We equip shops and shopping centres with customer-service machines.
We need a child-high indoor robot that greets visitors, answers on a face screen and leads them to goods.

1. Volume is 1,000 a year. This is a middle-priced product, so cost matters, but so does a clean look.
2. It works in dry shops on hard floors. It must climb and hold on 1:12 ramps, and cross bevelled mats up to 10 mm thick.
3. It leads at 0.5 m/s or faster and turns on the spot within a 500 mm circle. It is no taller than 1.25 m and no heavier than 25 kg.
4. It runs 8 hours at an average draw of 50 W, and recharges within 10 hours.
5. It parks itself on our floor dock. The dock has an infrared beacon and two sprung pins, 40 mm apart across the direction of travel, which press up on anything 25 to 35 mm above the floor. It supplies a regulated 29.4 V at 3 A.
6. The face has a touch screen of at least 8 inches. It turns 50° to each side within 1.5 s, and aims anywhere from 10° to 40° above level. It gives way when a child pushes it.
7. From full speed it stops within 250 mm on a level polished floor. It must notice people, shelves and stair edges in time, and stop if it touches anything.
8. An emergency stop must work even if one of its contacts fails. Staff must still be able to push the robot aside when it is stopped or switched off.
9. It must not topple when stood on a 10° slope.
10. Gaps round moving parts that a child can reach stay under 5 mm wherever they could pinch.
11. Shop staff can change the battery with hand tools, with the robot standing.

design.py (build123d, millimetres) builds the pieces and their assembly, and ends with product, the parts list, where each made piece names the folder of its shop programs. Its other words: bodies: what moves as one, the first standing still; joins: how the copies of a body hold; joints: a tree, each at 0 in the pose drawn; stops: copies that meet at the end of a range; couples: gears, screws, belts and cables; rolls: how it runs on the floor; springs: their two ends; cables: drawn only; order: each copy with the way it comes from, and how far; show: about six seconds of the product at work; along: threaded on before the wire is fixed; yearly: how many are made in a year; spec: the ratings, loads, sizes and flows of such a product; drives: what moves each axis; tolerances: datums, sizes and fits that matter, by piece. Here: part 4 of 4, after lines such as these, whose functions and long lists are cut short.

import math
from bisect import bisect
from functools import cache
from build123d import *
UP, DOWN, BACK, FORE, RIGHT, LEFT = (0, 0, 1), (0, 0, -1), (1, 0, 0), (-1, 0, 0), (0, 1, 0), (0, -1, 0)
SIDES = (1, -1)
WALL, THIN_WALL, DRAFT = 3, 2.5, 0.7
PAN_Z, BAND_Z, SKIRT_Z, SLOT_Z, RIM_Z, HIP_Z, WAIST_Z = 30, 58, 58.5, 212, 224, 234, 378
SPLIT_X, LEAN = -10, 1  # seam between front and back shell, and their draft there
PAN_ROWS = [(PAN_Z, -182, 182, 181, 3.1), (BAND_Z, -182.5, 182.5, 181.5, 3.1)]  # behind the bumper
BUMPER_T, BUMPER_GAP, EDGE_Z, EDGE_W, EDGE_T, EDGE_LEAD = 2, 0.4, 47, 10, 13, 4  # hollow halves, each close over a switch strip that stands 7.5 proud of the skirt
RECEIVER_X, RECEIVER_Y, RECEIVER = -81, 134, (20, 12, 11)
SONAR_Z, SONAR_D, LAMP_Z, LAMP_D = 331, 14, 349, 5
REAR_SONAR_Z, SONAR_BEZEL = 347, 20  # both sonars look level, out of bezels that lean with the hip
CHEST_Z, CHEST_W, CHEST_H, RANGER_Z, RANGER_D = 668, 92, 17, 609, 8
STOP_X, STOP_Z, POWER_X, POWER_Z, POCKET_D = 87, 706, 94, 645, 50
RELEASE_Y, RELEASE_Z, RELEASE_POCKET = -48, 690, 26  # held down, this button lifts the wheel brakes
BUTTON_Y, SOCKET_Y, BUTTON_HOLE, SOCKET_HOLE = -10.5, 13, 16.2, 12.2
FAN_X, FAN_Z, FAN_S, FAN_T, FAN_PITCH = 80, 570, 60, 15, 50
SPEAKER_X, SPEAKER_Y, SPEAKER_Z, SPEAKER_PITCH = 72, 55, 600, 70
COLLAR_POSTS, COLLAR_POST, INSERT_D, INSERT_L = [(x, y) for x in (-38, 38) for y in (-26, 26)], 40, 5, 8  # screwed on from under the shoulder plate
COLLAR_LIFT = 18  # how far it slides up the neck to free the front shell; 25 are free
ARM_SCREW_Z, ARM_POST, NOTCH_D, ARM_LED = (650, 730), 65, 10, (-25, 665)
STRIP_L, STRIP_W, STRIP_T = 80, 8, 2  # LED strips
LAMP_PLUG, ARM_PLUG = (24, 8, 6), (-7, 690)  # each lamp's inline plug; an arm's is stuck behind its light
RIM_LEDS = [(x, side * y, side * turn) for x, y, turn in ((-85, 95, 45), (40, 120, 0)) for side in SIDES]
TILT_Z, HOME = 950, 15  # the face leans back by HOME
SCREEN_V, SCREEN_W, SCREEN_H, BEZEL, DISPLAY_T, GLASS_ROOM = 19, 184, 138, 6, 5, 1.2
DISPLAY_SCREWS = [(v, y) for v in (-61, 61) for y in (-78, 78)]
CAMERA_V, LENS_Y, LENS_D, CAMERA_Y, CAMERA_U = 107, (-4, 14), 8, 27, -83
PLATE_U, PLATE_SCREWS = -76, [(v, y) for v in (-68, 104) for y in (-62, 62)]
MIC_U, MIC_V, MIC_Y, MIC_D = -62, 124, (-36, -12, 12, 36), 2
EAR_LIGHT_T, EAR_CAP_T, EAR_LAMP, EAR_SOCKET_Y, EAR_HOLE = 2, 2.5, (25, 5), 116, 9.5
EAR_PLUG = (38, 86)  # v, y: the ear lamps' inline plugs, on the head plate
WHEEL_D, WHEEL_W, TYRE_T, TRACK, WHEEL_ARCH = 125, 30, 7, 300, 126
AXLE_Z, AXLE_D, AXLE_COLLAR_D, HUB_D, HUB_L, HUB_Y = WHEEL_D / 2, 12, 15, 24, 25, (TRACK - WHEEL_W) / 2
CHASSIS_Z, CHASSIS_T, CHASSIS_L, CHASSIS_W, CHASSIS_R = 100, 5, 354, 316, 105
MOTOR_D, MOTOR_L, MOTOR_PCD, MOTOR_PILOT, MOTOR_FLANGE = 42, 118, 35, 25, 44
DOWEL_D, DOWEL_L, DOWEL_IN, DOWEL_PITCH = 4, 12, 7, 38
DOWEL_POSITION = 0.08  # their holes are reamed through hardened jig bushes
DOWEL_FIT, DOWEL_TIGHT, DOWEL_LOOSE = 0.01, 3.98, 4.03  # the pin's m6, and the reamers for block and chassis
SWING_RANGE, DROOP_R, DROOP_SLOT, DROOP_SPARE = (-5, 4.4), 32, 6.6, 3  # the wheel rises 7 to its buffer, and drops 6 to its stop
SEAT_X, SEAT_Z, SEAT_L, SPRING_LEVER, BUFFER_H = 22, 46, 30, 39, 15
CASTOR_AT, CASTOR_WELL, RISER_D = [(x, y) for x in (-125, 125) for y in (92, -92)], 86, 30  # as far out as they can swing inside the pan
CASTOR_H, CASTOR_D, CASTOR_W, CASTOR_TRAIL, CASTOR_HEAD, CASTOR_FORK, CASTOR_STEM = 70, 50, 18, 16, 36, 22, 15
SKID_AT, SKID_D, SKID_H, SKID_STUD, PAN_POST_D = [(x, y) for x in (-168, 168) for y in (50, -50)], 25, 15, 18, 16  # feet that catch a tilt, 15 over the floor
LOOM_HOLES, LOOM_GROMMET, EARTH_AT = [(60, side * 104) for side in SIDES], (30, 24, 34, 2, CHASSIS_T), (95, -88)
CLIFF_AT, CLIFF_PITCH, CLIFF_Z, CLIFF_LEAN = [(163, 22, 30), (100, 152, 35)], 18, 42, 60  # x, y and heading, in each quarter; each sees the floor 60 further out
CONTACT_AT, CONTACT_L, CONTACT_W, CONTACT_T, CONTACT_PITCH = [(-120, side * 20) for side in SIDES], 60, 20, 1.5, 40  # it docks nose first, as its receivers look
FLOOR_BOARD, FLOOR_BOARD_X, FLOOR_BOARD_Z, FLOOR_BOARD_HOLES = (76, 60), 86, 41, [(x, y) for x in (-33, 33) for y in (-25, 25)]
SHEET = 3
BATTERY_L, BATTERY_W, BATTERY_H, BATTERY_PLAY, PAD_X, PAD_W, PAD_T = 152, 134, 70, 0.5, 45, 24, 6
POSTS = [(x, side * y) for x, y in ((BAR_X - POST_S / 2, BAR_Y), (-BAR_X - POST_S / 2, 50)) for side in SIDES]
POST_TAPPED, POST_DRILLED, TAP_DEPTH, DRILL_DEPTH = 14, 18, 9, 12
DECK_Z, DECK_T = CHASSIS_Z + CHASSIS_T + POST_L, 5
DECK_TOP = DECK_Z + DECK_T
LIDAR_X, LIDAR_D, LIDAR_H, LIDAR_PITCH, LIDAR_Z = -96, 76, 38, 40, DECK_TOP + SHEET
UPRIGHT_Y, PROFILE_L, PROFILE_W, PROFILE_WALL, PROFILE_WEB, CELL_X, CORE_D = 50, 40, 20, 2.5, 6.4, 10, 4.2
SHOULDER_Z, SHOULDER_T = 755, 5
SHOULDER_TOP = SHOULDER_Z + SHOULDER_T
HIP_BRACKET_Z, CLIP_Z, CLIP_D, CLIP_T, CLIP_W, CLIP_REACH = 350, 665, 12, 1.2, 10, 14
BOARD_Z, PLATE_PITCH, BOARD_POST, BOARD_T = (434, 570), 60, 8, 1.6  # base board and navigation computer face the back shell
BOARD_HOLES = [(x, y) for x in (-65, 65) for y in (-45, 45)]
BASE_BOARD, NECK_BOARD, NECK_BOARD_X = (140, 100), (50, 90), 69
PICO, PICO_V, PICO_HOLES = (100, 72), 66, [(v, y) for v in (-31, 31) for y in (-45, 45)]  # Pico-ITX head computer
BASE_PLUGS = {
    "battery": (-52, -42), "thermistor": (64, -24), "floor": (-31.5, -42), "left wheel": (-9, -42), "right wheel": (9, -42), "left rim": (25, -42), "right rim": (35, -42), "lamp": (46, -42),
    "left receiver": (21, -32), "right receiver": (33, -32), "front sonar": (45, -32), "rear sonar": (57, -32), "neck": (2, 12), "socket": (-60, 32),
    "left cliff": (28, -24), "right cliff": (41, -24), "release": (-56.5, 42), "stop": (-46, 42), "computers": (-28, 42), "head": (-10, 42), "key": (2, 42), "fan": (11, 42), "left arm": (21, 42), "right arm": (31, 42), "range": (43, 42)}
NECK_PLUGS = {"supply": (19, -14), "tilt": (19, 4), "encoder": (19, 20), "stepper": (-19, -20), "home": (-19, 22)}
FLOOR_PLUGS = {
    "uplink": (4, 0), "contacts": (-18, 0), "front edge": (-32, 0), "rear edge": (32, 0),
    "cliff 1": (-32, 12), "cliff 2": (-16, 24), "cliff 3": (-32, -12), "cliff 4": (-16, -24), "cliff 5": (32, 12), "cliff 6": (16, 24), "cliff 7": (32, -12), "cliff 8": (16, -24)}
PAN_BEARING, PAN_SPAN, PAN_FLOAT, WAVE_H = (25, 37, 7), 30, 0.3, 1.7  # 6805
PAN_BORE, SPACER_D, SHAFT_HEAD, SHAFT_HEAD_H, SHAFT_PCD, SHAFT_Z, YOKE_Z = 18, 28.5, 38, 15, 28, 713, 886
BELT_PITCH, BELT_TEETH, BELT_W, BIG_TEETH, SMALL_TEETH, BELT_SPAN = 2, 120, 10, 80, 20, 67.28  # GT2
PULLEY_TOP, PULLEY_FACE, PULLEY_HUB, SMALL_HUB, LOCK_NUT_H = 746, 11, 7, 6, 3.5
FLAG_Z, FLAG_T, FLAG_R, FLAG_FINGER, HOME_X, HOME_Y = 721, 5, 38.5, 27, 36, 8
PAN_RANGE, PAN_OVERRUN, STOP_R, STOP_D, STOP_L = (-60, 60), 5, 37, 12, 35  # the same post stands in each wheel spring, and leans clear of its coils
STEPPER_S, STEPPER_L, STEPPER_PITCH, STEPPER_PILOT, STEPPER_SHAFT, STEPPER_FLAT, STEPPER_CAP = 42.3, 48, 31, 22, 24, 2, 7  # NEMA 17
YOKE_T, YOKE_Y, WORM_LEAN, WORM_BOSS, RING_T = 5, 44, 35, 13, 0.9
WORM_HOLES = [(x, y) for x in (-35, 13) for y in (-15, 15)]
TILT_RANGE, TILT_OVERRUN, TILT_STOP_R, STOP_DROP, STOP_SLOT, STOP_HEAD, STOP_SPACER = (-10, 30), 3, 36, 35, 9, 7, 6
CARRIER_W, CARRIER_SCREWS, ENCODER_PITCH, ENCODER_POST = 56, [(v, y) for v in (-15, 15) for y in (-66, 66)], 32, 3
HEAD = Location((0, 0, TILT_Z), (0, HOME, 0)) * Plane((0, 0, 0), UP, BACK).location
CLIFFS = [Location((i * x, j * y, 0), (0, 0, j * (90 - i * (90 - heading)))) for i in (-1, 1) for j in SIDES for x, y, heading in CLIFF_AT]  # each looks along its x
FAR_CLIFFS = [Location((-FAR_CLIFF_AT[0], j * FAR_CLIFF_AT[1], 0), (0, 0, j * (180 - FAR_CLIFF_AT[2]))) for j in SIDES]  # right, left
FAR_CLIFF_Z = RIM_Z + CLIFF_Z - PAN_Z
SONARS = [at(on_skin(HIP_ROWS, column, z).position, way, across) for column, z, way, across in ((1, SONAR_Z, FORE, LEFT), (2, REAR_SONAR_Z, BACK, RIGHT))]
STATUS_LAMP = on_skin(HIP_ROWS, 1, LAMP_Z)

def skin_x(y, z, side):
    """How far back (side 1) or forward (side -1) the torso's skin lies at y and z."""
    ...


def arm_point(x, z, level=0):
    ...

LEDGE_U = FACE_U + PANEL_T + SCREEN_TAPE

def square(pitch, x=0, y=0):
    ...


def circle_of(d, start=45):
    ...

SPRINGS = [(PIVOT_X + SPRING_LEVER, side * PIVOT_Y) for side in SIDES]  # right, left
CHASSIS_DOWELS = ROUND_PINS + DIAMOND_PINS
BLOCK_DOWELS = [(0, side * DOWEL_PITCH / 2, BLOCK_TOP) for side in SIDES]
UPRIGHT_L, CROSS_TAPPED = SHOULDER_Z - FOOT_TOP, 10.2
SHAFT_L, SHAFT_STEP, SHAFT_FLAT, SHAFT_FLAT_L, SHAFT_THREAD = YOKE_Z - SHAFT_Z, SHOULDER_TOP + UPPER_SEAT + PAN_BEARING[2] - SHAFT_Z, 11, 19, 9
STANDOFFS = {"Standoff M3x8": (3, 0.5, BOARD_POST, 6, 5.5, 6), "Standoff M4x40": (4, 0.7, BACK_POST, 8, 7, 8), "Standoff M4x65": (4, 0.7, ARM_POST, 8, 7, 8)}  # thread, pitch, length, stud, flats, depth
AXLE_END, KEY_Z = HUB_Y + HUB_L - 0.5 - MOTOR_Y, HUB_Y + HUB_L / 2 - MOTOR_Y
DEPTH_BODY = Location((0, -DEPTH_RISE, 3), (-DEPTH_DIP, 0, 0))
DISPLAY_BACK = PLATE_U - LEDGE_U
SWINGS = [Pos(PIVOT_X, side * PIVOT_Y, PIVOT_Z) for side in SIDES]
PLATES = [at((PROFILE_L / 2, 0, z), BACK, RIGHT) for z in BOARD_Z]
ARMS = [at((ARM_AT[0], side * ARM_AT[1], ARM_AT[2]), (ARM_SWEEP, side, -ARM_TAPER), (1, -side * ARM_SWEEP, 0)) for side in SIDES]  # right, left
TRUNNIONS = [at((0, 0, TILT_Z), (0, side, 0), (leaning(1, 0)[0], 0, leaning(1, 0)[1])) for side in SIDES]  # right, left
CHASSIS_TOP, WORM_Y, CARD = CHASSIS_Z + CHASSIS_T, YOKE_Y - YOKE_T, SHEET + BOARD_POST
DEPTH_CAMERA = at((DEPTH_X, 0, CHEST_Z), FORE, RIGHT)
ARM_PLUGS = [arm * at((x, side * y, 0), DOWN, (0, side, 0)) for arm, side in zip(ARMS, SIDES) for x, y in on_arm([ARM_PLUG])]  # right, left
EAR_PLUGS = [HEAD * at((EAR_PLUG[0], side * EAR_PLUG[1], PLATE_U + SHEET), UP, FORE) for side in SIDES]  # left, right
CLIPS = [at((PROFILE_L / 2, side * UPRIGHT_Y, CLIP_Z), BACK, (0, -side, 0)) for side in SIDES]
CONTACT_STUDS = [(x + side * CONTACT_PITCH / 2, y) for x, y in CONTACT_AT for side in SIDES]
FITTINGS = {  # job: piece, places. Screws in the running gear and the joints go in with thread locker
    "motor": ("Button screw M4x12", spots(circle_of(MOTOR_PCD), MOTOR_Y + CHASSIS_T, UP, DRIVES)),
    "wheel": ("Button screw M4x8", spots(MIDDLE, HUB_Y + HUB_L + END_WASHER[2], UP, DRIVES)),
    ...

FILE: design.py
# The product

MADE = {  # piece: material, finish
    **dict.fromkeys(["Base pan", "Skirt", "Battery door", "Hip shell", "Front shell", "Back shell", "Right arm cover", "Left arm cover", "Right arm panel", "Left arm panel", "Face frame", "Head shell", "Left ear cap", "Right ear cap"], ("ABS", "white plastic")),
    **dict.fromkeys(["Left ear light", "Right ear light"], ("PC", "#7cc4f5 plastic")),
    **dict.fromkeys(["Collar", "Neck"], ("ABS", "#aaa8a3 paint")),
    "Slot liner": ("ABS", "#64676c plastic"),
    "Neck ring": ("ABS", "#34363a plastic"),
    "Light rim": ("PC", "#dcecfa plastic"),
    "Arm light": ("acrylic", "#7cc4f5 plastic"),
    "Chest window": ("PC", "black plastic"),
    "Face panel": ("acrylic", "black plastic"),
    **dict.fromkeys(["Screen tape", "Battery pad"], ("foam", "black rubber")),
    "Bumper": ("rubber EPDM", "white plastic"),
    "Microphone boot": ("rubber EPDM", "black rubber"),
    **dict.fromkeys(["Chassis", "Right drive arm", "Left drive arm", "Pan flag", "Clutch washer"], ("mild steel S235", "zinc steel")),
    **dict.fromkeys(["Battery bar", "Deck", "Board plate", "Hip bracket", "Shell bracket", "Shoulder plate", "Yoke", "Carrier arm", "Head plate"], ("aluminium 5052-H32", "aluminium")),
    **dict.fromkeys(["Pivot block", "Castor riser", "Pan post", "Post", "Stop post", "Pan housing", "Pan shaft", "Bearing spacer", "Pulley spacer", "Centring ring"], ("aluminium 6061-T6", "aluminium")),
    "Upright": ("aluminium 6063-T6", "aluminium"),
    **dict.fromkeys(["Tilt hub", "Tilt pin"], ("stainless steel 303", "stainless steel")),
    "Wheel spring": ("spring steel", "steel"),
    "Charge contact": ("brass C260", "nickel"),
    **dict.fromkeys(["Base board", "Neck board", "Floor board"], ("FR4", "green plastic")),
    "Column foot": ("mild steel S235", "zinc steel"),
    **dict.fromkeys(["Scanner plate", "Stepper plate"], ("aluminium 5052-H32", "aluminium")),
}


def thread(d, pitch, start, end, point=(0, 0), male=False):
    return {"male": male, "d": d, "pitch": pitch, "from": [*point, start], "to": [*point, end]}


def bought(name, material, finish, grams, *threads):
    return {"bought": name, "material": material, "finish": finish, "grams": grams, **({"threads": list(threads)} if threads else {})}


PLANNED = {"Pan shaft": {"threads": [thread(PAN_BEARING[0], 1.5, 0, SHAFT_THREAD, male=True)]}}
WHEEL_MOTOR = "brushless planetary gear motor 24 V 30 W, 30:1, 100 rpm, 42 mm, keyed 12 mm shaft in ball bearings for 360 N, with driver, 256-line encoder and spring-applied brake 24 V 4 W, 1.5 N m at the shaft"
DRIVE_WHEEL = "drive wheel 125 x 30, polyurethane tread on an aluminium centre, bore 12 with keyway, 50 kg"
CASTOR = "short-offset swivel castor 50 x 18, offset 16, stem M10 x 15, 40 kg"
SKID = "rubber foot with stud 25 x 15, M6 x 18, 27 kg"
STEPPER_MOTOR = "stepper motor NEMA 17, 48 long, 1.3 A, 0.52 N m, with 12-bit magnetic encoder 5 V 15 mA"
WORM_MOTOR = "self-locking worm gear motor 24 V 0.6 A, 10 rpm, 3.5 N m"
FLANGED_BEARING = "flanged ball bearing F6801-2RS, 12 x 21 x 5"
BOUGHT = {
    "Wheel motor": bought(WHEEL_MOTOR, "steel", "blackened steel", 900, *(thread(4, 0.7, 0, -9, p) for p in circle_of(MOTOR_PCD))),
    "Wheel motor shaft": bought(WHEEL_MOTOR, "steel", "steel", 47, thread(4, 0.7, AXLE_END, AXLE_END - TAP_DEPTH)),
    "Wheel centre": bought(DRIVE_WHEEL, "aluminium", "aluminium", 160),
    "Tyre": bought(DRIVE_WHEEL, "rubber", "black rubber", 90),
    "Key": bought("parallel key DIN6885 A 4 x 4 x 20, steel C45", "steel", "steel", 2.4),
    "End washer": bought("large washer 4.3 x 16 x 1.2", "steel", "zinc steel", 1.8),
    "Castor head": bought(CASTOR, "steel", "zinc steel", 37, thread(10, 1.5, 0, CASTOR_STEM, male=True)),
    "Castor fork": bought(CASTOR, "steel", "zinc steel", 57),
    "Castor wheel": bought(CASTOR, "rubber", "grey rubber", 32),
    "Skid stud": bought(SKID, "steel", "zinc steel", 9.9, thread(6, 1, 0, SKID_STUD, male=True)),
    "Skid": bought(SKID, "rubber", "black rubber", 6.5),
    "Switch strip": bought("safety switch strip 10 x 13 on a hollow foot, 630 long, 2 mm to switch, 7.5 mm overtravel, 24 V 10 mA, with 8k2 end resistor, self-adhesive", "rubber", "black rubber", 52),
    "Buffer": bought("rubber buffer 15 x 15 with M4 stud", "rubber", "black rubber", 7, thread(4, 0.7, 0, -10, male=True)),
    "Bush": bought("flanged plain bush 6 x 8 x 6, flange 12, plastic", "PA6", "dark grey plastic", 0.3),
    "Loom grommet": bought("rubber grommet for a 30 mm hole, 30 x 24, 5 mm panel", "rubber", "black rubber", 4.5),
    "Peg grommet": bought("rubber grommet for an 8 mm hole, 8 x 5, 1.5 mm panel", "rubber", "black rubber", 0.4),
    "Cable clip": bought("cable clip for a 12 mm loom, nylon, with a hole for M4", "PA6", "black plastic", 0.9),
    "Earth terminal": bought("uninsulated cable lug for M4 and 1.5 mm2", "copper", "tin", 0.7),
    "Cable bush": bought("push-in cable grommet for an 18 mm hole", "rubber", "black rubber", 0.5),
    "Battery": bought("lithium-ion battery pack 25.2 V 20 Ah, with protection board, thermistor, XT30 socket and webbing pull loop", "ABS", "blue plastic", 2800),
    "Scanner": bought("laser scanner 5 V 2 W, 12 m, class 1, USB", "ABS", "black plastic", 190, *(thread(3, 0.5, 0, 6, p) for p in square(LIDAR_PITCH))),
    "Cliff sensor": bought("time-of-flight cliff sensor module 5 V 20 mA, narrow beam, to 600 mm, angled 60 degrees, open-collector output that conducts while it sees floor", "FR4", "black plastic", 2),
    "Dock receiver": bought("infrared dock receiver module 5 V 5 mA", "ABS", "black plastic", 3),
    "Rim strip": bought("LED strip 12 V 0.5 W, blue, self-adhesive", "PC", "#7cc4f5 plastic", 2),
    "Arm strip": bought("LED strip 12 V 0.5 W, blue, self-adhesive", "PC", "#7cc4f5 plastic", 2),
    "Navigation computer": bought("single-board computer 12 to 36 V 15 W, 140 x 100, with heat sink, inertial sensor and audio amplifier", "FR4", "green plastic", 220),
    "Head computer": bought("Pico-ITX Android computer 12 to 36 V 8 W, with heat sink and wireless network", "FR4", "green plastic", 95),
    "Sonar": bought("ultrasonic sensor 5 V 15 mA, 14 mm, with 20 degree bezel", "ABS", "#50545a plastic", 4),
    "Range sensor": bought("time-of-flight range sensor 5 V 20 mA, 8 mm", "ABS", "black plastic", 1.5),
    "Status lamp": {"bought": "LED 5", "finish": "blue plastic"},
    "Ear lamp": {"bought": "LED 5", "finish": "blue plastic"},
    "Lamp plug": bought("inline plug and socket, 2 poles at 2.5 mm, keyed and latching, 3 A, self-adhesive", "PA6", "black plastic", 1),
    "Depth camera": bought("depth camera module 5 V 2 W, USB, on a 25 degree bracket", "aluminium", "black plastic", 55),
    "Stop button": bought("emergency stop button 16 mm, latching, two break contacts 24 V 3 A", "PA6", "red plastic", 18, thread(16, 1, 0, -9.5, male=True)),
    **dict.fromkeys(["Power button", "Brake release button"], bought("panel push button 16 mm, momentary, flush, 3 A", "stainless steel", "stainless steel", 16, thread(16, 1, 0, -15, male=True))),
    "Charge socket": bought("DC panel socket 5.5 x 2.5, 30 V 5 A, M12, with break contact", "PA6", "black plastic", 4, thread(12, 1, 0, -10, male=True)),
    "Fan": bought("fan 12 V 1.2 W, 60 x 60 x 15", "PBT-GF30", "black plastic", 35),
    "Speaker": bought("boxed speaker 4 ohm 3 W, 60 x 40", "ABS", "black plastic", 45),
    "Pan bearing inner ring": {"bought": "BEARING 6805"},
    "Pan bearing outer ring": {"bought": "BEARING 6805"},
    "Wave washer": bought("wave spring washer 31 x 36.6 x 0.4, 3 high when free", "spring steel", "blackened steel", 1),
    "Big pulley": bought("timing pulley GT2 80 teeth, 10 wide, bored to 25", "aluminium", "aluminium", 68, {"male": False, "d": 4, "pitch": 0.7, "from": [0, 19, PULLEY_HUB / 2], "to": [0, 12.5, PULLEY_HUB / 2]}),
    "Small pulley": bought("timing pulley GT2 20 teeth, 10 wide, bore 5", "aluminium", "aluminium", 7, {"male": False, "d": 3, "pitch": 0.5, "from": [0, 8, SMALL_HUB / 2], "to": [0, 2.5, SMALL_HUB / 2]}),
    "Belt": bought(f"timing belt GT2 {BELT_TEETH * BELT_PITCH} long, {BELT_W} wide", "rubber", "black rubber", 3),
    "Lock nut": bought("thin lock nut M25 x 1.5", "steel", "zinc steel", 8, thread(25, 1.5, 0, LOCK_NUT_H)),
    "Stepper": bought(STEPPER_MOTOR, "steel", "blackened steel", 360, *(thread(3, 0.5, 0, -4.5, p) for p in square(STEPPER_PITCH))),
    "Stepper shaft": bought(STEPPER_MOTOR, "steel", "steel", 5),
    "Home sensor": bought("reflective optical sensor 5 V 20 mA", "PC", "black plastic", 4, *(thread(3, 0.5, 0, -6, (0, side * HOME_Y)) for side in SIDES)),
    "Tilt motor": bought(WORM_MOTOR, "zinc alloy", "zinc alloy", 390, *(thread(4, 0.7, 0, -6, p) for p in WORM_HOLES)),
    "Tilt motor shaft": bought(WORM_MOTOR, "steel", "steel", 19),
    "Stop spacer": bought("aluminium round spacer M4 x 6, plain, outside 8", "aluminium", "aluminium", 0.6),
    "Tilt bearing inner ring": bought(FLANGED_BEARING, "steel", "steel", 2.4),
    "Tilt bearing outer ring": bought(FLANGED_BEARING, "steel", "steel", 4.6),
    "Magnet": {"bought": "MAGNET 6x3"},  # the kind that is magnetised across its diameter, for the encoder
    "Encoder": bought("magnetic encoder module 12 bit, 5 V 15 mA", "FR4", "green plastic", 4, *(thread(3, 0.5, 0, ENCODER_POST + BOARD_T, (side * ENCODER_PITCH / 2, 0)) for side in SIDES)),
    "Friction washer": bought("friction washer 12.3 x 28 x 1", "phenolic laminate", "brown plastic", 0.9),
    "Disc spring": bought("disc spring DIN 2093 B 25, 25 x 12.2 x 0.9, 1.6 high when free", "spring steel", "blackened steel", 2.6),
    "Microphones": bought("four-microphone array 5 V 0.3 W, USB, self-adhesive", "FR4", "black plastic", 9),
    "Face camera": bought("two-lens camera module 5 V 1 W, USB", "FR4", "black plastic", 6),
    "Display": bought("9 inch touch display 12 V 4 W", "glass", "#4f7f96 plastic", 380, *(thread(3, 0.5, DISPLAY_BACK, DISPLAY_BACK - 7, p) for p in DISPLAY_SCREWS)),
    **{f"Button screw {size}": {"bought": f"ISO7380 {size}"} for size in ("M3x6", "M3x8", "M3x10", "M4x8", "M4x10", "M4x12", "M5x16", "M6x16")},
    **{f"Cap screw {size}": {"bought": f"ISO4762 {size}"} for size in ("M4x10", "M4x12", "M4x16", "M4x40", "M5x12", "M5x16", "M5x65", "M6x16", "M10x16")},
    **{f"Tapping screw {size}": {"bought": f"TAPPING {size}"} for size in ("2.2x6.5", "2.9x9.5", "2.9x13", "3.5x13", "3.5x22")},
    **{f"Set screw {size}": {"bought": f"ISO4026 {size}"} for size in ("M3x5", "M4x6")},

    **{name: bought(f"hexagon standoff M{d} x {length}, male and female", "steel", "zinc steel", round(0.0062 * flats ** 2 * length, 1), thread(d, pitch, 0, -stud, male=True), thread(d, pitch, length, length - depth)) for name, (d, pitch, length, stud, flats, depth) in STANDOFFS.items()},
    "Pivot screw": bought("shoulder screw 6 x 10, M5", "steel", "blackened steel", 6, thread(5, 0.8, 0, -9.5, male=True)),
    "Clinch nut": {"bought": "CLINCH M4"},
    "Clinch nut M5": {"bought": "CLINCH M5"},
    "Insert": {"bought": f"INSERT M4x{INSERT_L}"},
    "Dowel": bought("hardened dowel pin 4 m6 x 12, steel, ISO 8734", "hardened steel, 60 HRC", "ground steel", 1.18),
    "Diamond pin": bought("hardened diamond locating pin 4 x 12, shank m6, relieved head g6, steel", "hardened steel, 60 HRC", "ground steel", 1),
    "Stud": {"bought": "STUD M3x10"},
    "Nut M3": {"bought": "ISO10511 M3"},
    "Nut M4": {"bought": "ISO10511 M4"},
    "Nut M12": {"bought": "ISO4035 M12x1"},
    "Panel nut M16": bought("panel nut M16 x 1", "brass", "nickel", 2.3, thread(16, 1, 0, 2.5)),
    "Panel nut M12": bought("panel nut M12 x 1", "brass", "nickel", 1, thread(12, 1, 0, 2)),
}


def fitted(job, part=slice(None)):
    """The names and places of a job's copies."""
    piece, group = FITTINGS[job]
    before = sum(len(other) for name, other in list(FITTINGS.values())[:list(FITTINGS).index(job)] if name == piece)
    return [(f"{piece}-{before + k + 1}", place) for k, place in enumerate(group)][part]


def names(*jobs, part=slice(None)):
    return [name for job in jobs for name, _ in fitted(job, part)]


def half(job, k):
    count = len(FITTINGS[job][1]) // 2
    return slice(k * count, (k + 1) * count)


def numbered(k, *pieces):
    return [f"{piece}-{k}" for piece in pieces]


def rings(bearing, k):
    return numbered(k, f"{bearing} bearing inner ring", f"{bearing} bearing outer ring")


def plain(vector):
    return [round(v, 4) for v in vector]


def put(copies, way=None, travel=60):
    return {"put": [copies] if isinstance(copies, str) else copies, **({"from": plain(way), "travel": travel} if way else {})}


def fit(job, part=slice(None), travel=60):
    """Steps that put in a job's copies, each from the side that its z points to."""
    ways = {}
    for name, place in fitted(job, part):
        ways.setdefault(tuple(plain(Plane(place).z_dir)), []).append(name)
    return [put(copies, way, travel) for way, copies in ways.items()]


def group(name, way, travel, *steps):
    """What is built aside, and then put in as one."""
    return [{"group": name, "steps": list(steps)}, put(f"@{name}", way, travel)]


def drive_steps(k, name):
    out, n = Vector(0, SIDES[k], 0), k + 1
    return group(
        f"{name} drive", DOWN, 120,
        put(f"{name} drive arm-1"), *fit("bush", half("bush", k), 20), put(f"Stop post-{n}", UP), *fit("bump post", half("bump post", k)), put(f"Wheel spring-{n}", UP),
        put(f"Pivot block-{n}", UP), *fit("dowel", half("dowel", k), 20), *fit("diamond pin", half("diamond pin", k), 20), *fit("pivot", half("pivot", k)), put(numbered(n, "Wheel motor", "Wheel motor shaft"), -out), *fit("motor", half("motor", k)),
        put(f"Key-{n}", (-SIDES[k], 0, 0), 10), put(numbered(n, "Wheel centre", "Tyre"), out), put(f"End washer-{n}", out), *fit("wheel", half("wheel", k)))


def every(piece, count):
    return [f"{piece}-{k + 1}" for k in range(count)]


def arm_steps(k, name):
    """The lead from the base board is drawn out through the cover's window, and plugged to the lamp before this is pushed home."""
    out, normal = (0, SIDES[k], 0), Plane(ARMS[k]).z_dir
    return [
        *group(f"{name} arm", out, 80, put(f"{name} arm cover-1"), *fit("peg grommet", half("peg grommet", k), 20)), *fit("arm", half("arm", k)),
        *group(f"{name} arm lamp", normal, 50, put(f"{name} arm panel-1"), put(f"Arm light-{k + 1}", -normal), put(numbered(k + 1, "Arm strip", "Lamp plug"), -normal))]


def ear_steps(k, name):
    out = Vector(0, -SIDES[k], 0)
    return [*group(f"{name} ear", out, 50, put(f"{name} ear light-1"), put(f"Ear lamp-{k + 1}", -out)), put(f"{name} ear cap-1", out, 50)]


CORNERS = range(1, len(CASTOR_AT) + 1)
CROWN, NAPE = Plane(HEAD).x_dir, Plane(HEAD).z_dir
ORDER = [  # the drives lie behind the base pan, boards and belt behind the back shell, and the battery behind its door
    put("Chassis-1"), put(every("Castor riser", len(CASTOR_AT)), DOWN), *fit("riser"), *(put(numbered(n, "Castor head", "Castor fork", "Castor wheel"), DOWN, 80) for n in CORNERS),
    put(every("Pan post", len(SKID_AT)), DOWN, 110), *fit("pan post"), put(every("Buffer", len(SPRINGS)), DOWN, 110),
    *fit("loom grommet", half("loom grommet", 0)), put("Earth terminal-1", UP), *fit("earth"), put(["Battery pad-1", "Battery pad-2"], UP),
    put(every("Post", len(POSTS)), UP), *fit("post foot", travel=120),
    *group("deck", UP, 60, put("Deck-1"), *fit("loom grommet", half("loom grommet", 1)), *fit("foot nut"), put(["Battery pad-3", "Battery pad-4"], DOWN)),
    *fit("post top"),
    *group("skirt", UP, 200, put("Skirt-1"), put(["Dock receiver-1", "Dock receiver-2"], UP)), put("Slot liner-1", UP),
    *group("rim", UP, 60, put("Light rim-1"), put(every("Rim strip", len(RIM_LEDS)), UP), put(every("Cliff sensor", len(CLIFFS + FAR_CLIFFS))[len(CLIFFS):], UP), *fit("far cliff")), *fit("slot"),
    *group("column", UP, 80, put("Column foot-1"), put(every("Upright", len(SIDES)), UP), *fit("upright foot")),
    *(step for k, way in enumerate((RIGHT, LEFT)) for step in group(f"hip bracket {k + 1}", way, 160, put(f"Hip bracket-{k + 1}"), *fit("hip nut", half("hip nut", k)))),
    *fit("hip bracket", travel=160),
    *group("hip", UP, UPRIGHT_L, put("Hip shell-1"), *(put(f"Sonar-{k + 1}", Plane(place).z_dir) for k, place in enumerate(SONARS)), put("Status lamp-1", -Plane(STATUS_LAMP).z_dir, 20)),
    # A long driver reaches the screws of column and scanner through the hip's top, and the scanner goes in and out that way
    *fit("hip", travel=400), *fit("foot", travel=220),
    {"group": "scanner", "steps": [put("Scanner plate-1"), put("Scanner-1", UP), *fit("scanner")]},
    {"put": ["@scanner"], "path": [[0, 0, 50], [34, 0, 0], [0, 0, 160], [-220, 0, 0]]}, *fit("scanner plate", travel=220),
    *drive_steps(0, "Right"), *drive_steps(1, "Left"), *fit("block", travel=100),
    *group("base pan", DOWN, 120, put("Base pan-1"), put(every("Cliff sensor", len(CLIFFS)), UP, 80), *fit("cliff", travel=80), put("Floor board-1", UP, 80), *fit("floor board", travel=80),
           *(step for k in (0, 1) for step in group(f"contact {k + 1}", DOWN, 30, put(f"Charge contact-{k + 1}"), put(names("contact stud", part=half("contact stud", k)), DOWN, 20))),
           *fit("contact nut", travel=80), *(put(f"{piece}-{k + 1}", way, 200) for piece in ("Switch strip", "Bumper") for k, way in enumerate((FORE, BACK)))),
    *fit("base pan", travel=120), *(put(numbered(n, "Skid stud", "Skid"), DOWN) for n in CORNERS),
    put(["Shell bracket-1", "Shell bracket-2"], FORE, 200), *fit("bracket", travel=200), *fit("back post", travel=200), *fit("arm post", travel=160),
    put(every("Cable clip", len(CLIPS)), BACK, 200), *fit("clip", travel=200),
    *group("pan unit", UP, 80,
           put("Pan housing-1"), put(rings("Pan", 2), UP), put("Wave washer-1", DOWN), put("Bearing spacer-1", DOWN), put(rings("Pan", 1), DOWN),
           put("Shoulder plate-1", DOWN), *fit("housing"), put("Home sensor-1", DOWN), *fit("home sensor"), put("Stop post-3", DOWN), *fit("pan stop"), put("Pan shaft-1", UP, 100),
           put("Pulley spacer-1", DOWN), put("Big pulley-1", DOWN), *fit("big pulley", travel=80), put("Pan flag-1", DOWN), put("Lock nut-1", DOWN), put("Lock nut-2", DOWN), *fit("cable bush", half("cable bush", 0))),
    *fit("upright top", travel=160),
    # Collar, stepper and neck board are screwed on from below. Motor and board go in under the collar, so that collar and head stay on when they are changed
    *group("collar", UP, 140, put("Collar-1"), *fit("collar insert", travel=80), *fit("collar post", travel=80), put("Neck ring-1", UP)),
    {"group": "stepper", "steps": [put("Stepper plate-1"), put(["Stepper-1", "Stepper shaft-1"], UP), *fit("stepper"), put("Small pulley-1", DOWN), *fit("small pulley")]},
    {"put": ["@stepper"], "path": [[0, 0, -70], [-160, 0, 0]]}, *fit("stepper plate"),
    {"put": ["Belt-1"], "in_place": "wound"},  # an endless belt, slipped on from below with the stepper slid inward
    *group("neck board", BACK, 160, put("Neck board-1"), *fit("neck board post"), *fit("neck board nut")), *fit("neck board"),
    *group("neck", UP, 80, put("Yoke-1"), put("Encoder-1", UP), *fit("encoder"), put("Neck-1", DOWN), *fit("neck", travel=120)),
    *fit("yoke", travel=130), *fit("cable bush", half("cable bush", 1), 130),
    {"group": "tilt motor", "steps": [put(["Tilt motor-1", "Tilt motor shaft-1"]), put("Centring ring-1", RIGHT)]},
    {"put": ["@tilt motor"], "path": [[0, -20, 0], [0, 0, 100]]}, *fit("worm", travel=160),
    # Each bearing is pressed on its journal on the bench, by its inner ring, and then slides into the yoke
    *group("tilt hub", RIGHT, 160, put("Tilt hub-1"), put(rings("Tilt", 1), LEFT)),
    *group("tilt pin", LEFT, 160, put("Tilt pin-1"), put("Magnet-1", RIGHT), put(rings("Tilt", 2), RIGHT)), put("Friction washer-1", RIGHT, 160), put("Carrier arm-1", RIGHT, 160),
    *group("left carrier", LEFT, 160, put("Carrier arm-2"), put("Stop spacer-1", RIGHT), *fit("tilt stop"), *fit("tilt stop nut")),
    *(put(name, RIGHT, 160) for name in ("Friction washer-2", "Clutch washer-1", "Disc spring-1")), *fit("trunnion", half("trunnion", 0), 160), *fit("trunnion", half("trunnion", 1), 160),
    *group("face", -NAPE, 160,
           put("Face frame-1"), put("Screen tape-1", -NAPE), put("Face panel-1", -NAPE), put("Face camera-1", NAPE), *fit("face camera"),
           *group("head plate", NAPE, 60, put("Head plate-1"), *fit("head plate nut"), put("Microphones-1", CROWN), put("Microphone boot-1", CROWN), put("Display-1", -NAPE), *fit("display")),
           *fit("head plate"), *fit("computer post"), put("Head computer-1", NAPE), *fit("computer"), *fit("head post"), put(["Lamp plug-3", "Lamp plug-4"], NAPE)),
    *fit("carrier", travel=220),
    {"group": "skull", "steps": [put("Head shell-1"), *ear_steps(0, "Left"), *ear_steps(1, "Right")]},
    {"put": ["@skull"], "path": [plain(NAPE * 12), [260, 0, 0]]}, *fit("head shell", travel=200),  # the ears' spiral leads are plugged in with the shell held off
    # The front shell passes under the collar, which slides up the neck for it and is then screwed down through the open back
    {"group": "chest", "steps": [put("Front shell-1"), put("Chest window-1", BACK, 140), put("Range sensor-1", FORE), put("Depth camera-1", BACK, 140), *fit("depth camera", travel=140)]},
    {**put("@chest", FORE, 200), "aside": dict.fromkeys(["Collar-1", "Neck ring-1", *names("collar insert", "collar post")], [0, 0, COLLAR_LIFT])},
    *fit("front shell", travel=300), {"put": names("collar"), "path": [[0, 0, -120], [200, 0, 0]]},
    *(step for k in (0, 1) for step in group(f"board plate {k + 1}", BACK, 200, put(f"Board plate-{k + 1}"), *fit("board post", half("board post", k)))),
    *fit("plate", travel=200), put(["Base board-1", "Navigation computer-1"], BACK, 200), *fit("board", travel=200),
    *group("back", BACK, 220, put("Back shell-1"), put(["Stop button-1", "Power button-1", "Brake release button-1", "Charge socket-1"], BACK), *fit("button nut", travel=120), *fit("socket nut", travel=120),
           put(["Fan-1", "Speaker-1", "Speaker-2"], FORE, 120), *fit("fan", travel=120), *fit("speaker", travel=120)),
    *fit("back shell", travel=160), *arm_steps(0, "Right"), *arm_steps(1, "Left"),
    put("Battery-1", BACK, 300), put("Battery bar-1", BACK, 140), *fit("door post", travel=140), put("Battery door-1", BACK), *fit("door"),
]


SWING_SIDES, CORNER_NAMES = ("right", "left"), [f"{end} {side}" for end in ("front", "rear") for side in ("right", "left")]
BODIES = {
    "base": ["Chassis-1"],
    **{f"{side} arm": [f"{side.title()} drive arm-1", *numbered(k + 1, "Wheel motor", "Stop post"), *(name for job in ("bush", "bump post", "motor") for name in names(job, part=half(job, k)))] for k, side in enumerate(SWING_SIDES)},
    **{f"{side} wheel": [*numbered(k + 1, "Wheel motor shaft", "Key", "Wheel centre", "Tyre", "End washer"), *names("wheel", part=half("wheel", k))] for k, side in enumerate(SWING_SIDES)},
    **{f"{corner} {body}": [f"{piece}-{n}"] for n, corner in zip(CORNERS, CORNER_NAMES) for body, piece in (("fork", "Castor fork"), ("castor", "Castor wheel"))},
    "pan motor": ["Stepper shaft-1", "Small pulley-1", *names("small pulley")],
    "neck": [*numbered(1, "Pan shaft", "Bearing spacer", "Pulley spacer", "Big pulley", "Pan flag", "Neck", "Yoke", "Tilt motor", "Centring ring", "Encoder"),
             *(name for k in (1, 2) for name in numbered(k, "Pan bearing inner ring", "Lock nut", "Tilt bearing outer ring")), *names("big pulley", "cable bush", "neck", "yoke", "worm", "encoder")],
    # The head slips on its hub above 1.8 N m; hub and head stand as one body
    "head": [*numbered(1, "Tilt motor shaft", "Tilt hub", "Tilt pin", "Magnet", "Clutch washer", "Disc spring", "Stop spacer", "Head plate", "Head computer", "Microphones", "Microphone boot", "Face frame", "Face camera", "Display", "Screen tape", "Face panel", "Head shell", "Left ear light", "Right ear light", "Left ear cap", "Right ear cap"),
             "Lamp plug-3", "Lamp plug-4", *(name for k in (1, 2) for name in numbered(k, "Tilt bearing inner ring", "Friction washer", "Carrier arm", "Ear lamp")),
             *names("tilt stop", "tilt stop nut", "trunnion", "head plate nut", "display", "carrier", "face camera", "head plate", "computer post", "computer", "head post", "head shell")],
}
GLUED = [  # adhesive or double-sided tape; retaining compound on the tilt bearings and the centring ring
    *([f"{piece}-{k}", "Base pan-1"] for piece in ("Switch strip", "Bumper") for k in (1, 2)), *([f"Dock receiver-{k}", "Skirt-1"] for k in (1, 2)), *([f"Rim strip-{k + 1}", "Light rim-1"] for k in range(len(RIM_LEDS))),
    *(pair for k, side in ((1, "Right"), (2, "Left")) for pair in ([f"Arm strip-{k}", f"Arm light-{k}"], [f"Arm light-{k}", f"{side} arm panel-1"])),
    *(pair for side in ("Left", "Right") for pair in ([f"{side} ear light-1", "Head shell-1"], [f"{side} ear cap-1", f"{side} ear light-1"])),
    *([f"Battery pad-{k + 1}", plate] for k, plate in enumerate(("Chassis-1", "Chassis-1", "Deck-1", "Deck-1"))), *([f"Tilt bearing outer ring-{k}", "Yoke-1"] for k in (1, 2)),
    *([f"Lamp plug-{k + 1}", seat] for k, seat in enumerate(("Arm light-1", "Arm light-2", "Head plate-1", "Head plate-1"))),
    ["Chest window-1", "Front shell-1"], ["Neck ring-1", "Collar-1"], ["Magnet-1", "Tilt pin-1"], ["Microphones-1", "Head plate-1"], ["Microphone boot-1", "Microphones-1"], ["Centring ring-1", "Tilt motor-1"],
    ["Screen tape-1", "Face frame-1"], ["Face panel-1", "Screen tape-1"],  # the tape keeps its liner where it lies on the display
    *([name, "Hip shell-1"] for name in ("Sonar-1", "Sonar-2", "Status lamp-1")), ["Range sensor-1", "Front shell-1"], ["Ear lamp-1", "Left ear light-1"], ["Ear lamp-2", "Right ear light-1"],
]
PRESSED = [
    ["Pan bearing outer ring-2", "Pan housing-1"], *(numbered(k, pin, "Pivot block") for pin in ("Dowel", "Diamond pin") for k in (1, 2)),
    *([name, "Deck-1"] for name in names("foot nut")), *([name, "Collar-1"] for name in names("collar insert")),
    ["Tilt bearing inner ring-1", "Tilt hub-1"], ["Tilt bearing inner ring-2", "Tilt pin-1"], *([name, f"{side.title()} drive arm-1"] for k, side in enumerate(SWING_SIDES) for name in names("bush", part=half("bush", k))),
    *([name, f"Hip bracket-{k // 2 + 1}"] for k, name in enumerate(names("hip nut"))), *([name, "Head plate-1"] for name in names("head plate nut")),
    *([name, f"Charge contact-{k // 2 + 1}"] for k, name in enumerate(names("contact stud"))),
    *([f"{side} arm panel-1", name] for k, side in enumerate(("Right", "Left")) for name in names("peg grommet", part=half("peg grommet", k))),
    ["Cable bush-1", "Pan shaft-1"], ["Cable bush-2", "Yoke-1"],
]
SNAPPED = [[name, panel] for job, panels in (("loom grommet", ("Chassis-1", "Deck-1")), ("peg grommet", ("Right arm cover-1", "Left arm cover-1"))) for k, panel in enumerate(panels) for name in names(job, part=half(job, k))]


def hinge(name, on, point, axis, moves=None, **more):
    return {"name": name, "type": "hinge", "on": on, "moves": moves or name, "at": list(point), "axis": list(axis), **more}


def cable(d, finish, *points):
    """A cable through points on the base, or through (body, point) on what moves."""
    stations = [point if isinstance(point[0], str) else ("base", point) for point in points]
    spots = [Vector(point) for _, point in stations]
    legs = [(b - a).normalized() for a, b in zip(spots, spots[1:])]
    ways = [(a + b).normalized() for a, b in zip([legs[0], *legs], [*legs, legs[-1]])]
    return {"d": d, "finish": f"{finish} plastic", "through": [[body, [round(v, 1) for v in spot], plain(way)] for (body, _), spot, way in zip(stations, spots, ways)]}


def twin(d, apart, *points, at_plug=None):
    """A red and a black lead side by side, to each side of the points by a vector, and by another where they leave their plug."""
    stations = [point if isinstance(point[0], str) else ("base", point) for point in points]
    shifts = [Vector(at_plug if at_plug and k < 2 else apart) for k in range(len(points))]
    return [cable(d, finish, *((body, Vector(point) + shift * side) for (body, point), shift in zip(stations, shifts))) for finish, side in zip(("red", "black"), SIDES)]


BOARD_PLUGS = [(PLATES[0] * Pos(0, 0, CARD), BASE_PLUGS), (Pos(NECK_BOARD_X, 0, SHOULDER_TOP + BOARD_POST), NECK_PLUGS), (Pos(FLOOR_BOARD_X, 0, FLOOR_BOARD_Z), FLOOR_PLUGS)]


def plug(name, shift=0):
    """Where a lead leaves its plug on one of the three boards, and a point straight out from there."""
    frame, (x, y) = next((frame, plugs[name]) for frame, plugs in BOARD_PLUGS if name in plugs)
    return [tuple((frame * Pos(x + shift, y, BOARD_T + z)).position) for z in (1, 14)]


def socket(y, row):
    """The same on the navigation computer's upper (1) or lower (-1) row."""
    return [(PROFILE_L / 2 + CARD + BOARD_T + x, y, BOARD_Z[1] + row * (BASE_BOARD[1] / 2 - 8)) for x in (9, 18)]


def between_boards(y):
    """From the base board's upper plugs to the room between the uprights."""
    return [(x, y, sum(BOARD_Z) / 2 + z) for x, z in ((46, -5), (24, 0))]


def clipped(side, shift):
    """Down through a clip, at a place across its loop."""
    return flipped(side, *((PROFILE_L / 2 + CLIP_T + CLIP_D / 2 + shift, UPRIGHT_Y - CLIP_REACH, CLIP_Z + up) for up in (15, 6, -6, -15)))


def into_hip(name, shift=0):
    """From a lower plug of the base board down through the hip's opening."""
    start = plug(name, shift)
    return [*start, (53, start[0][1], start[0][2] - 10), (52, 0.9 * start[0][1], WAIST_Z - 8)]


def loom(name, shift, side, k, last=4):
    """From a lower plug of the base board through the hip, the slot, and the grommets of deck and chassis."""
    (x, y), (dx, dy), holes_z = LOOM_HOLES[0], STRANDS[k], (DECK_TOP + 5, DECK_Z - 6, CHASSIS_TOP + 6, CHASSIS_Z - 6)
    return [*into_hip(name, shift), *flipped(side, (46 + dx, 44 + dy, 322), (46 + dx, 62 + dy, 272), (54 + dx, 88 + dy, 228), *((x + dx, y - 4 + dy, z) for z in holes_z[:last]))]


def cliff_lead(k):
    """From the floor board to a cliff sensor, clear of castors, wheels and arms."""
    place = CLIFFS[k].position
    past_wheel = [(62, 44, 46), (57, 90, 38), (64, 124, 38)]
    ways = {(-1, 0): [(42, 10, 52), (28, 4, 38), (-30, 4, 37), (-120, 5, 42), (-150, 14, 54)], (1, 0): [(132, 13, 58), (152, 18, 56)],
            (-1, 1): [*past_wheel, (69, 150, 39), (67, 168, 41), (40, 173, 42), (-40, 173, 42), (-76, 167, 50), (-93, 161, 55)], (1, 1): [(80, 30, 58), *past_wheel, (84, 134, 48), (96, 146, 55)]}
    return cable(3, "grey", *plug(f"cliff {k + 1}"), *flipped(math.copysign(1, place.Y), *ways[math.copysign(1, place.X), k % 2]), (place.X, place.Y, CLIFF_Z + BOARD_T))


def far_cliff_lead(name, side, sensor):
    """From the base board down the hip's flank, clear of the scanner's way, to a cliff sensor on the light rim."""
    way = flipped(side, (45, 12, 338), (38, 68, 300), (-10, 80, 278), (-70, 80, 264), (-120, 62, 256))
    return cable(3, "grey", *into_hip(f"{name} cliff"), *way, (sensor.X, sensor.Y, FAR_CLIFF_Z + 12), (sensor.X, sensor.Y, FAR_CLIFF_Z + BOARD_T))


def plug_end(place, way, *outs):
    """Points straight out from an inline plug's socket (-1) or plug (1)."""
    return [tuple((place * Pos(way * (LAMP_PLUG[0] / 2 + out), 0, 2.5)).position) for out in outs]


def arm_lead(name, side, place):
    """From the base board through the seam's notch; a loop under the cover lets the lamp draw 150 off."""
    way = flipped(side, (12, 20, 618), (27, 40, 637), (29, 66, 650), (10, 88, 686), (SPLIT_X, 108, 690), (SPLIT_X + 1, 124, 690))
    slack = [arm_point(x, z, level) for x, z, level in ((4, 699, -11), (24, 697, -9), (36, 676, -7), (36, 640, -6), (22, 622, -6), (8, 638, -7), (4, 660, -7))]
    return cable(2.5, "black", *plug(f"{name} arm"), *between_boards(20 + side * 5), (10, side * 8 + 8, 530), *way, *flipped(side, *slack), *plug_end(place, 1, 7, 0))


def ear_lead(side):
    """The lamp's spiral lead, 470 long, lies beside the carrier arm, and lets the head shell draw right off."""
    (v, y), turns = EAR_PLUG, range(14)
    spiral = [(v - 34 * math.sin(k * math.pi / 4 + 1), y + 1.2 * k, -20 - 34 * math.cos(k * math.pi / 4 + 1)) for k in turns]
    start = [(v - LAMP_PLUG[0] / 2 - out, y, PLATE_U + SHEET + up) for out, up in ((0, 2.5), (9, 4), (18, 18))]
    way = [*start, *spiral, (40, y + 10, -30), (EAR_LAMP[0] + 3, y + 10, -6), *((EAR_LAMP[0], EAR_SOCKET_Y - out, EAR_LAMP[1]) for out in (11, 4))]
    return twin(1.2, (0, 0.7, 0), *in_head(*flipped(side, *way[::-1])), at_plug=(1.25, 0, 0))


def service_loop(side, z):
    """Slack beside the boards, so that the back shell draws 150 off and a hand reaches its plugs."""
    return flipped(side, (42, 86, z), (32, 92, 600), (37, 78, 650))


def inward(place, *depths):
    return [tuple((place * Pos(0, 0, -depth)).position) for depth in depths]


def on_neck(*points):
    return [("neck", point) for point in points]


def in_head(*points):
    return [("head", tuple((HEAD * Pos(point)).position)) for point in points]


def flipped(side, *points):
    return [(x, side * y, z) for x, y, z in points]


MOTOR_TAGS = tuple((TRUNNIONS[0] * Pos(-94.4, 0, WORM_Y - 16.5)).position)
PICO_U = PLATE_U + CARD + BOARD_T + 9
XH_PITCH = 2.5
XH_PAIR = (0, -XH_PITCH / 2, 0)
STRANDS = [(5, 0), (-3, 0), (0, 7), (-5, 6), (0, -5), (4, -5), (5, 7)]  # side by side in a grommet

# Supply rails, all made on the base board. Each lead has a keyed plug of its own, and plugs that are alike have the same poles:
#   24 V, 11 A for moments: the 25.2 V pack through a 15 A fuse and the 16 A main relay. The power key (plug "key") pulls the relay in;
#     the controller holds it, reads the key, and lets go once both computers have shut down, or when the pack is flat.
#   24 V logic, 2 A: behind a 3 A fuse, for both computers, the neck's controller and the converters. A stop leaves it on.
#   24 V drives, 9 A for moments: through two 16 A relays in series, each with its coil on one break contact of the stop button (plug "stop").
#     The controller reads both contacts and the rail behind each relay, and won't start if one sticks. 47 ohm precharge the rail before the second closes.
#   24 V brakes, 0.35 A: from between those relays, behind a 1 A fuse, and switched by the second stop contact as well. Without it the wheels are braked.
#   24 V brake release, 0.35 A: straight from pack or charger, behind a 1 A fuse, through the release button (plug "release"). While it is held the brakes lift and
#     the drives stay off, so that the robot can be pushed when stopped, switched off or flat: the controller shuts down with a tenth of the charge left.
#   12 V, 1 A: step-down converter, for those coils, fan and LED strips (0.45 A).
#   5 V, 1 A: step-down converter, for the ATmega128 controller and the sensors (0.35 A).
#   Charging, 3 A at 29.4 V from the dock's or the cord's own regulated charger: each through its own diode, then a 5 A fuse, so that neither is live from the other
#     or from the pack. The controller reads both, and the pack's thermistor. A plug in the socket opens its contact, which holds drives and brakes off.
# Wheel motors, 3.5 A each at peak, behind 5 A fuses: drivers and encoders are built in; plugs "left wheel" and "right wheel" carry power (0.75 mm2), speed, direction, encoder and brake.
# Pan stepper, run at 1.5 A peak a phase, which gives 1.5 N m at the head: DRV8825 on the neck board; plug "stepper" carries its encoder too. Home sensor: plug "home".
# Tilt motor, limited to 1.4 A: DRV8871 on the neck board, plug "tilt". It needs no brake, since its worm holds. Tilt encoder: plug "encoder".
# Neck board: 24 V drives behind a 3 A fuse, 24 V logic and the serial line, from plug "neck" to plug "supply"; it makes its own 5 V, and an ATtiny1614 runs both drivers.
# Floor board, on the pan: eight cliff sensors, the bumper's two switch strips and the dock contacts, by one cable from plug "uplink" to plug "floor".
# Cliff sensors: those eight, and two on plugs "left cliff" and "right cliff". Each pulls a line of its own low while it sees floor, against a resistor on the base board,
#   so that a lost sensor, core or supply reads as a drop. Before each trip the controller switches their 5 V off and sees every line rise.
# The controller ramps the wheels at 0.5 m/s2, and slows to 0.08 m/s, at which it stops within the bumper's travel, when it backs, and once scanner, sonars or depth camera see anything within 350 mm.
#   Down a ramp, which the inertial sensor shows, it keeps to 0.5 m/s, and slows to 0.05 m/s from 500 mm on. If scanner or depth camera fails, it only creeps at these low speeds.
# Arm strips and ear lamps each have an inline plug and slack, so that arm panel, arm cover and head shell come off.
# Fan, LED strips, sonars, range sensor, dock receivers and status lamp: each on the base board's plug of its name.
# Ground: a lead ties the base board's plated mounting hole to the chassis, on a screw of its own.
# Scanner, depth camera and speakers: navigation computer, on plug "computers".
# Display, face camera, microphones and ear lamps: head computer, which gets supply and data from plug "head".
CABLES = [
    *(cable(d, finish, *loom(name, shift, side, k, 2), *flipped(side, (72, 99, 154 + up), (88, 84, 134 + up), (96, 58, 130 + up), (89, 45, 130 + up), (BATTERY_L / 2, 44, 130 + up)))
      for d, finish, name, shift, side, k, up in ((3.6, "red", "battery", -2.5, -1, 4, 2.5), (3.6, "black", "battery", 2.5, -1, 5, -2.5), (3, "grey", "thermistor", 0, 1, 2, 8))),
    cable(2, "green", (PROFILE_L / 2 + CARD + BOARD_T, BOARD_HOLES[0][0], BOARD_Z[0] + BOARD_HOLES[0][1]), (41, -62, 384), *loom("battery", 0, -1, 6, 2)[3:], (76, -116, 150), (94, -120, 120), (EARTH_AT[0], EARTH_AT[1] - 17, CHASSIS_TOP + 2)),
    *(cable(6, "black", *loom(f"{name} wheel", 0, side, 0), *flipped(side, (62, 92, 76), (54, 62, 68), (48, 32, 66)), *((f"{name} arm", point) for point in flipped(side, (36, 15, AXLE_Z), (MOTOR_D / 2 - 2, 14, AXLE_Z)))) for name, side in zip(SWING_SIDES, SIDES)),
    cable(7, "black", *loom("floor", 0, -1, 1), (60, -90, 84), (76, -58, 86), (110, -40, 86), (140, -20, 84), (138, 6, 82), (112, 8, 78), (93, 2, 70), *plug("uplink")[::-1]),  # with slack to lower the pan
    *(cliff_lead(k) for k in range(len(CLIFFS))),
    *(far_cliff_lead(name, side, place.position) for name, side, place in zip(SWING_SIDES, SIDES, FAR_CLIFFS)),
    *(cable(2.5, finish, *plug("contacts", 0), (52, side * 4, 58), (34, side * 3, 46), (-30, side * 3, 44), (-76, side * 10, 48), (-96, side * 19, 48), (*CONTACT_STUDS[2 * k], PAN_Z - CONTACT_T + 10)) for k, (finish, side) in enumerate(zip(("black", "red"), SIDES))),
    *twin(1.2, (0, 1, 0), *plug("front edge"), (42, 0, 54), (28, 0, 40), (-30, 0, 39), (-120, 0, EDGE_Z), (-170, 0, EDGE_Z), (PAN_ROWS[0][1] - 1, 0, EDGE_Z)),
    *twin(1.2, (0, 1, 0), *plug("rear edge"), (132, 0, 58), (150, 0, 48), (170, 0, EDGE_Z), (PAN_ROWS[0][2] + 1, 0, EDGE_Z)),
    *(cable(3, "grey", *loom(f"{name} receiver", 0, side, 3, 0)[:-1], *flipped(side, (28, 74, 232), (8, 82, 204), (-50, 100, 201), (-76, 126, 200), (RECEIVER_X, RECEIVER_Y - 1, 206), (RECEIVER_X, RECEIVER_Y - 1, SLOT_Z))) for name, side in zip(SWING_SIDES, SIDES)),
    cable(4, "black", *socket(0, -1), (54, 0, 514), (42, 0, 504), (18, 0, 500), (0, 0, 470), (0, 0, 300), (-8, 0, 225), (-30, 0, 204), (LIDAR_X + LIDAR_D / 2, 0, LIDAR_Z + 8)),
    *(lead for name, side in zip(SWING_SIDES, SIDES) for lead in twin(1.2, XH_PAIR, *into_hip(f"{name} rim"), *flipped(side, (56, 30, 316), (62, 76, 256), (85, 112, 238), (80, 120, RIM_Z + WALL + 1)))),
    *(lead for side in SIDES for lead in twin(1.2, XH_PAIR, *flipped(side, (0, 120, RIM_Z + WALL + 1), (-14, 123, 231), (-42, 129, 231), (-57, 123, RIM_Z + WALL + 1)))),
    cable(3, "grey", *into_hip("rear sonar"), (48, 30, 356), (50, 8, REAR_SONAR_Z), *inward(SONARS[1], 24, 14)),
    cable(3, "grey", *into_hip("front sonar"), (42, 52, 346), (28, 70, 332), (-40, 68, SONAR_Z), (-88, 60, SONAR_Z), (-104, 28, SONAR_Z), *inward(SONARS[0], 21, 14)),
    *twin(1.2, XH_PAIR, *into_hip("lamp"), (36, 54, 352), (26, 70, 338), (-40, 68, 338), (-86, 60, 340), (-102, 28, 342), *inward(STATUS_LAMP, 18, 11)),
    cable(4, "black", *plug("computers"), (56, -26, 490), (57, -20, 514), *socket(-17, -1)[::-1]),
    cable(5, "black", *plug("neck"), (56, -6, 462), (57, -16, 484), *between_boards(-18), (8, -20, 526), (8, -28, 610), (20, -34, 634), *clipped(-1, 3.2)[::-1], (44, -36, 706), (76, -32, 736), (99, -20, 756), (101, -16, 776), (96, -14, 790), *plug("supply")[::-1]),
    *(lead for z in SIDES for lead in twin(1.4, (0, 1.2, 0), *plug("stop", z * 2.5), (52, z * 2.5 - 63, 490), *((x + z * 2, y, up) for x, y, up in service_loop(-1, 520)), (40, -44, 692 + z * 2), (42, -6, STOP_Z + z * 3 - 2), (STOP_X - 32, 0, STOP_Z + z * 3))),
    *twin(1.4, (0, 1.2, 0), *plug("key"), (56, 20, 488), (54, 62, 489), *service_loop(1, 525), (46, 30, 656), (50, -4, 648), (POWER_X - 31, BUTTON_Y, POWER_Z)),
    cable(3, "black", *plug("release"), (51, -72, 486), *((x + 8, y - 3, z) for x, y, z in service_loop(-1, 520)), (47, -72, 680), (50, RELEASE_Y - 5, RELEASE_Z), (POWER_X - 31, RELEASE_Y, RELEASE_Z)),
    cable(4.5, "black", *plug("socket"), (50, -78, 480), *((x - 6, y, z) for x, y, z in service_loop(-1, 525)), (46, -50, 660), (52, -10, 662), (60, 11, 650), (POWER_X - 21, SOCKET_Y, POWER_Z)),
    *twin(1.2, XH_PAIR, *plug("fan"), (59, 26, 484), (57, 64, 484), (47, 86, 505), (45, 86, 535), (56, 64, 544), (64, 30, 528), (FAN_X - 8, 16, 530), (FAN_X - 8, 14, FAN_Z - FAN_S / 2)),  # with slack, like the back shell's other leads
    *(arm_lead(*arm) for arm in zip(SWING_SIDES, SIDES, ARM_PLUGS)),
    *(lead for side, place in zip(SIDES, ARM_PLUGS) for lead in twin(1.2, (1, 0, 0), *plug_end(place, -1, 0, 4), *flipped(side, *(arm_point(ARM_LED[0] + x, ARM_LED[1] + z, -STRIP_T - 1) for x, z in ((9, 46), (1, 42), (0, 36)))))),
    *(lead for side in SIDES for lead in twin(1.4, (0, 1, 0), *socket(17 + side * 2.5, 1), (54, 14 + side * 8, 628), *flipped(side, (52, 28, 672), (50, 48, 690), (46, 66, 672), (42, 64, 630), (41, SPEAKER_Y, SPEAKER_Z + 5), (SPEAKER_X - 22, SPEAKER_Y, SPEAKER_Z)))),
    cable(4, "black", *socket(0, 1), (54, 0, 625), (42, 0, 635), (0, -4, 630), (-50, 0, 650), (-74, 0, 678), *inward(DEPTH_CAMERA * DEPTH_BODY, 20, 10)),
    cable(3, "grey", *plug("range"), *between_boards(32), (-10, 22, 512), (-66, 6, 560), (-88, 2, 600), (-104, 0, RANGER_Z), (skin_x(0, RANGER_Z, -1) + 14, 0, RANGER_Z)),
    cable(5, "black", *plug("stepper"), (44, -40, 792), (34, -66, 786), (8, -92, 780), (-30, -88, 776), (-40, -60, 776), (-66, -48, 776), (-96, -30, 776), (-104, -8, 776), (-BELT_SPAN - STEPPER_S / 2, 0, 778)),  # with slack to lower the stepper
    cable(3, "grey", *plug("home"), (62, 26, 793), (92, 27, 790), (100, 25, 772), (96, 22, 750), (66, 10, 747), (HOME_X + 6, 4, SHOULDER_Z - 4)),

    *twin(1.6, (0, 1, 0), *plug("tilt"), (94, 4, 789), (101, 4, 774), (98, 6, 752), (70, 22, 736), (42, 34, 704), *clipped(1, 2.5), (22, 24, 638), (9, 8, 648), (4.5, 2, 680), (4.5, 2, SHAFT_Z - 4), *on_neck((4.5, 2, 800), (4.5, 2, 894), (24, -4, 925), (54, -6, 968), (80, -2, 1012), (78, 12, 1040), (62, 22, 1040), MOTOR_TAGS)),
    cable(3, "grey", *plug("encoder"), (94, 17, 789), (101, 14, 774), (98, 13, 750), (68, 26, 734), (38, 35, 704), *clipped(1, -2.5), (16, 28, 638), (3, 13, 648), (-1.5, 4.5, 680), (-1.5, 4.5, SHAFT_Z - 4), *on_neck((-1.5, 4.5, 800), (-1.5, 4.5, 894), (-8, -2, 912), (-10, -20, 926), (-6, -26, 940), (0, YOKE_T - YOKE_Y + ENCODER_POST + BOARD_T, TILT_Z - 5))),
    cable(6, "black", *plug("head"), (54, -9, 486), *between_boards(-7), (2, -12, 526), (0, -24, 606), (14, -33, 634), *clipped(-1, -2.6)[::-1], (15, -23, 692), (3, -8, 697), (-1, -3, SHAFT_Z - 2), *on_neck((-1, -3, 800), (-1, -3, 894), (14, -14, 925), (20, -17, 958)), *in_head((34, 17, -4), (39, 17, -34), (PICO_V - 28, 17, PICO_U))),
    cable(1, "orange", *in_head((PICO_V - 28, 0, PICO_U), (PICO_V - 31, 0, PICO_U + 6), (20, 0, PICO_U), (4, 0, -70), (-4, 0, -80), (-12, 0, LEDGE_U + DISPLAY_T))),
    cable(1, "orange", *in_head((PICO_V + 14, 0, PLATE_U + CARD), (PICO_V + 18, 0, -72), (PICO_V + 27, 0, -79), (CAMERA_V - 7, 0, -80), (CAMERA_V - 3, 0, CAMERA_U + 1.5))),
    cable(3.5, "black", *in_head((PICO_V + 28, 17, PICO_U), (PICO_V + 35, 17, -44), (118, 17, -42), (MIC_V + 4, 17, -47), (MIC_V + 2, 17, MIC_U + 7))),
    *(cable(2.5, "black", *in_head(*flipped(side, (PICO_V + 28, 20, PICO_U), (PICO_V + 26, 26, -40), (84, 60, -42), (70, 82, -58))), *(("head", point) for point in plug_end(place, -1, 8, 0))) for side, place in zip(SIDES, EAR_PLUGS)),
    *(lead for side in SIDES for lead in ear_lead(side)),
]

product = {
    "name": "Reception and shopping-guide robot",
    "yearly": 1000,
    "pieces": {**{name: {"folder": name.lower().replace(" ", "_"), "material": material, "finish": finish, **PLANNED.get(name, {})} for name, (material, finish) in MADE.items()}, **BOUGHT},
    "bodies": BODIES,
    "joins": [*([*pair, "glue"] for pair in GLUED), *([*pair, "press"] for pair in PRESSED), *([*pair, "snap"] for pair in SNAPPED)],
    "joints": [
        *(hinge(f"{name} arm", "base", swing.position, RIGHT, range=list(SWING_RANGE)) for name, swing in zip(SWING_SIDES, SWINGS)),
        *(hinge(f"{name} wheel", f"{name} arm", (0, side * TRACK / 2, AXLE_Z), LEFT) for name, side in zip(SWING_SIDES, SIDES)),
        *(hinge(f"{corner} swivel", "base", (x, y, CASTOR_H), UP, f"{corner} fork") for corner, (x, y) in zip(CORNER_NAMES, CASTOR_AT)),
        *(hinge(f"{corner} castor", f"{corner} fork", (x + CASTOR_TRAIL, y, CASTOR_D / 2), LEFT) for corner, (x, y) in zip(CORNER_NAMES, CASTOR_AT)),
        hinge("pan", "base", (0, 0, SHOULDER_TOP), UP, "neck", range=list(PAN_RANGE)),
        hinge("pan motor", "base", (-BELT_SPAN, 0, SHOULDER_TOP), UP),
        hinge("tilt", "neck", (0, 0, TILT_Z), RIGHT, "head", range=list(TILT_RANGE)),
    ],
    "stops": [{"joint": f"{name} arm", "at": angle, "between": pair} for k, name in enumerate(SWING_SIDES)
              for angle, pair in zip(SWING_RANGE, (numbered(k + 1, "Stop post", "Buffer"), [f"{name.title()} drive arm-1", names("pivot", part=half("pivot", k))[-1]]))],
    "couples": [{"follows": "pan motor", "drive": "pan", "between": ["Small pulley-1", "Big pulley-1"], "belt": "Belt-1"}],
    "springs": [{"copy": f"Wheel spring-{k + 1}", "from": [f"{name} arm", [*SPRINGS[k], SEAT_Z]], "to": ["base", [*SPRINGS[k], CHASSIS_Z]]} for k, name in enumerate(SWING_SIDES)],
    "rolls": {"along": list(FORE), "wheels": [["right wheel", "Tyre-1"], ["left wheel", "Tyre-2"], *([f"{corner} castor", f"Castor wheel-{n}"] for n, corner in zip(CORNERS, CORNER_NAMES))]},
    "drives": [
        *({"joint": f"{name} wheel", "by": numbered(k + 1, "Wheel motor", "Wheel motor shaft"), "rated": 2, "peak": 5, "speed": 600, "brake": True} for k, name in enumerate(SWING_SIDES)),
        {"joint": "pan", "by": ["Stepper-1", "Stepper shaft-1"], "rated": 1, "peak": 1.5, "speed": 60},
        {"joint": "tilt", "by": ["Tilt motor-1", "Tilt motor shaft-1"], "rated": 1.5, "peak": 1.8, "speed": 45},
    ],
    "tolerances": {
        "Chassis": {"features": [{"at": [x, y, CHASSIS_T / 2], "d": DOWEL_LOOSE, "size": "H7", "position": DOWEL_POSITION} for x, y in CHASSIS_DOWELS]},
        "Pivot block": {"features": [{"at": [x, y, z - DOWEL_IN / 2], "d": DOWEL_TIGHT, "size": "H7", "position": DOWEL_POSITION} for x, y, z in BLOCK_DOWELS]},
    },
    "cables": CABLES,
    "order": ORDER,
    "show": [
        {"move": {"roll": 500}, "seconds": 1.5},
        {"move": {"pan": 45, "tilt": 25}, "light": True, "seconds": 1.2},
        {"move": {"pan": -45, "tilt": 10}, "seconds": 1.6},
        {"move": {"tilt": -10}, "seconds": 0.6},
        {"move": {"pan": 0, "tilt": 0, "roll": 900}, "seconds": 1.4},
    ],
    "spec": {"size": [396, 394, 1100], "grams": 22000, "volts": 25.2, "watts": 50, "run_hours": 8},
}
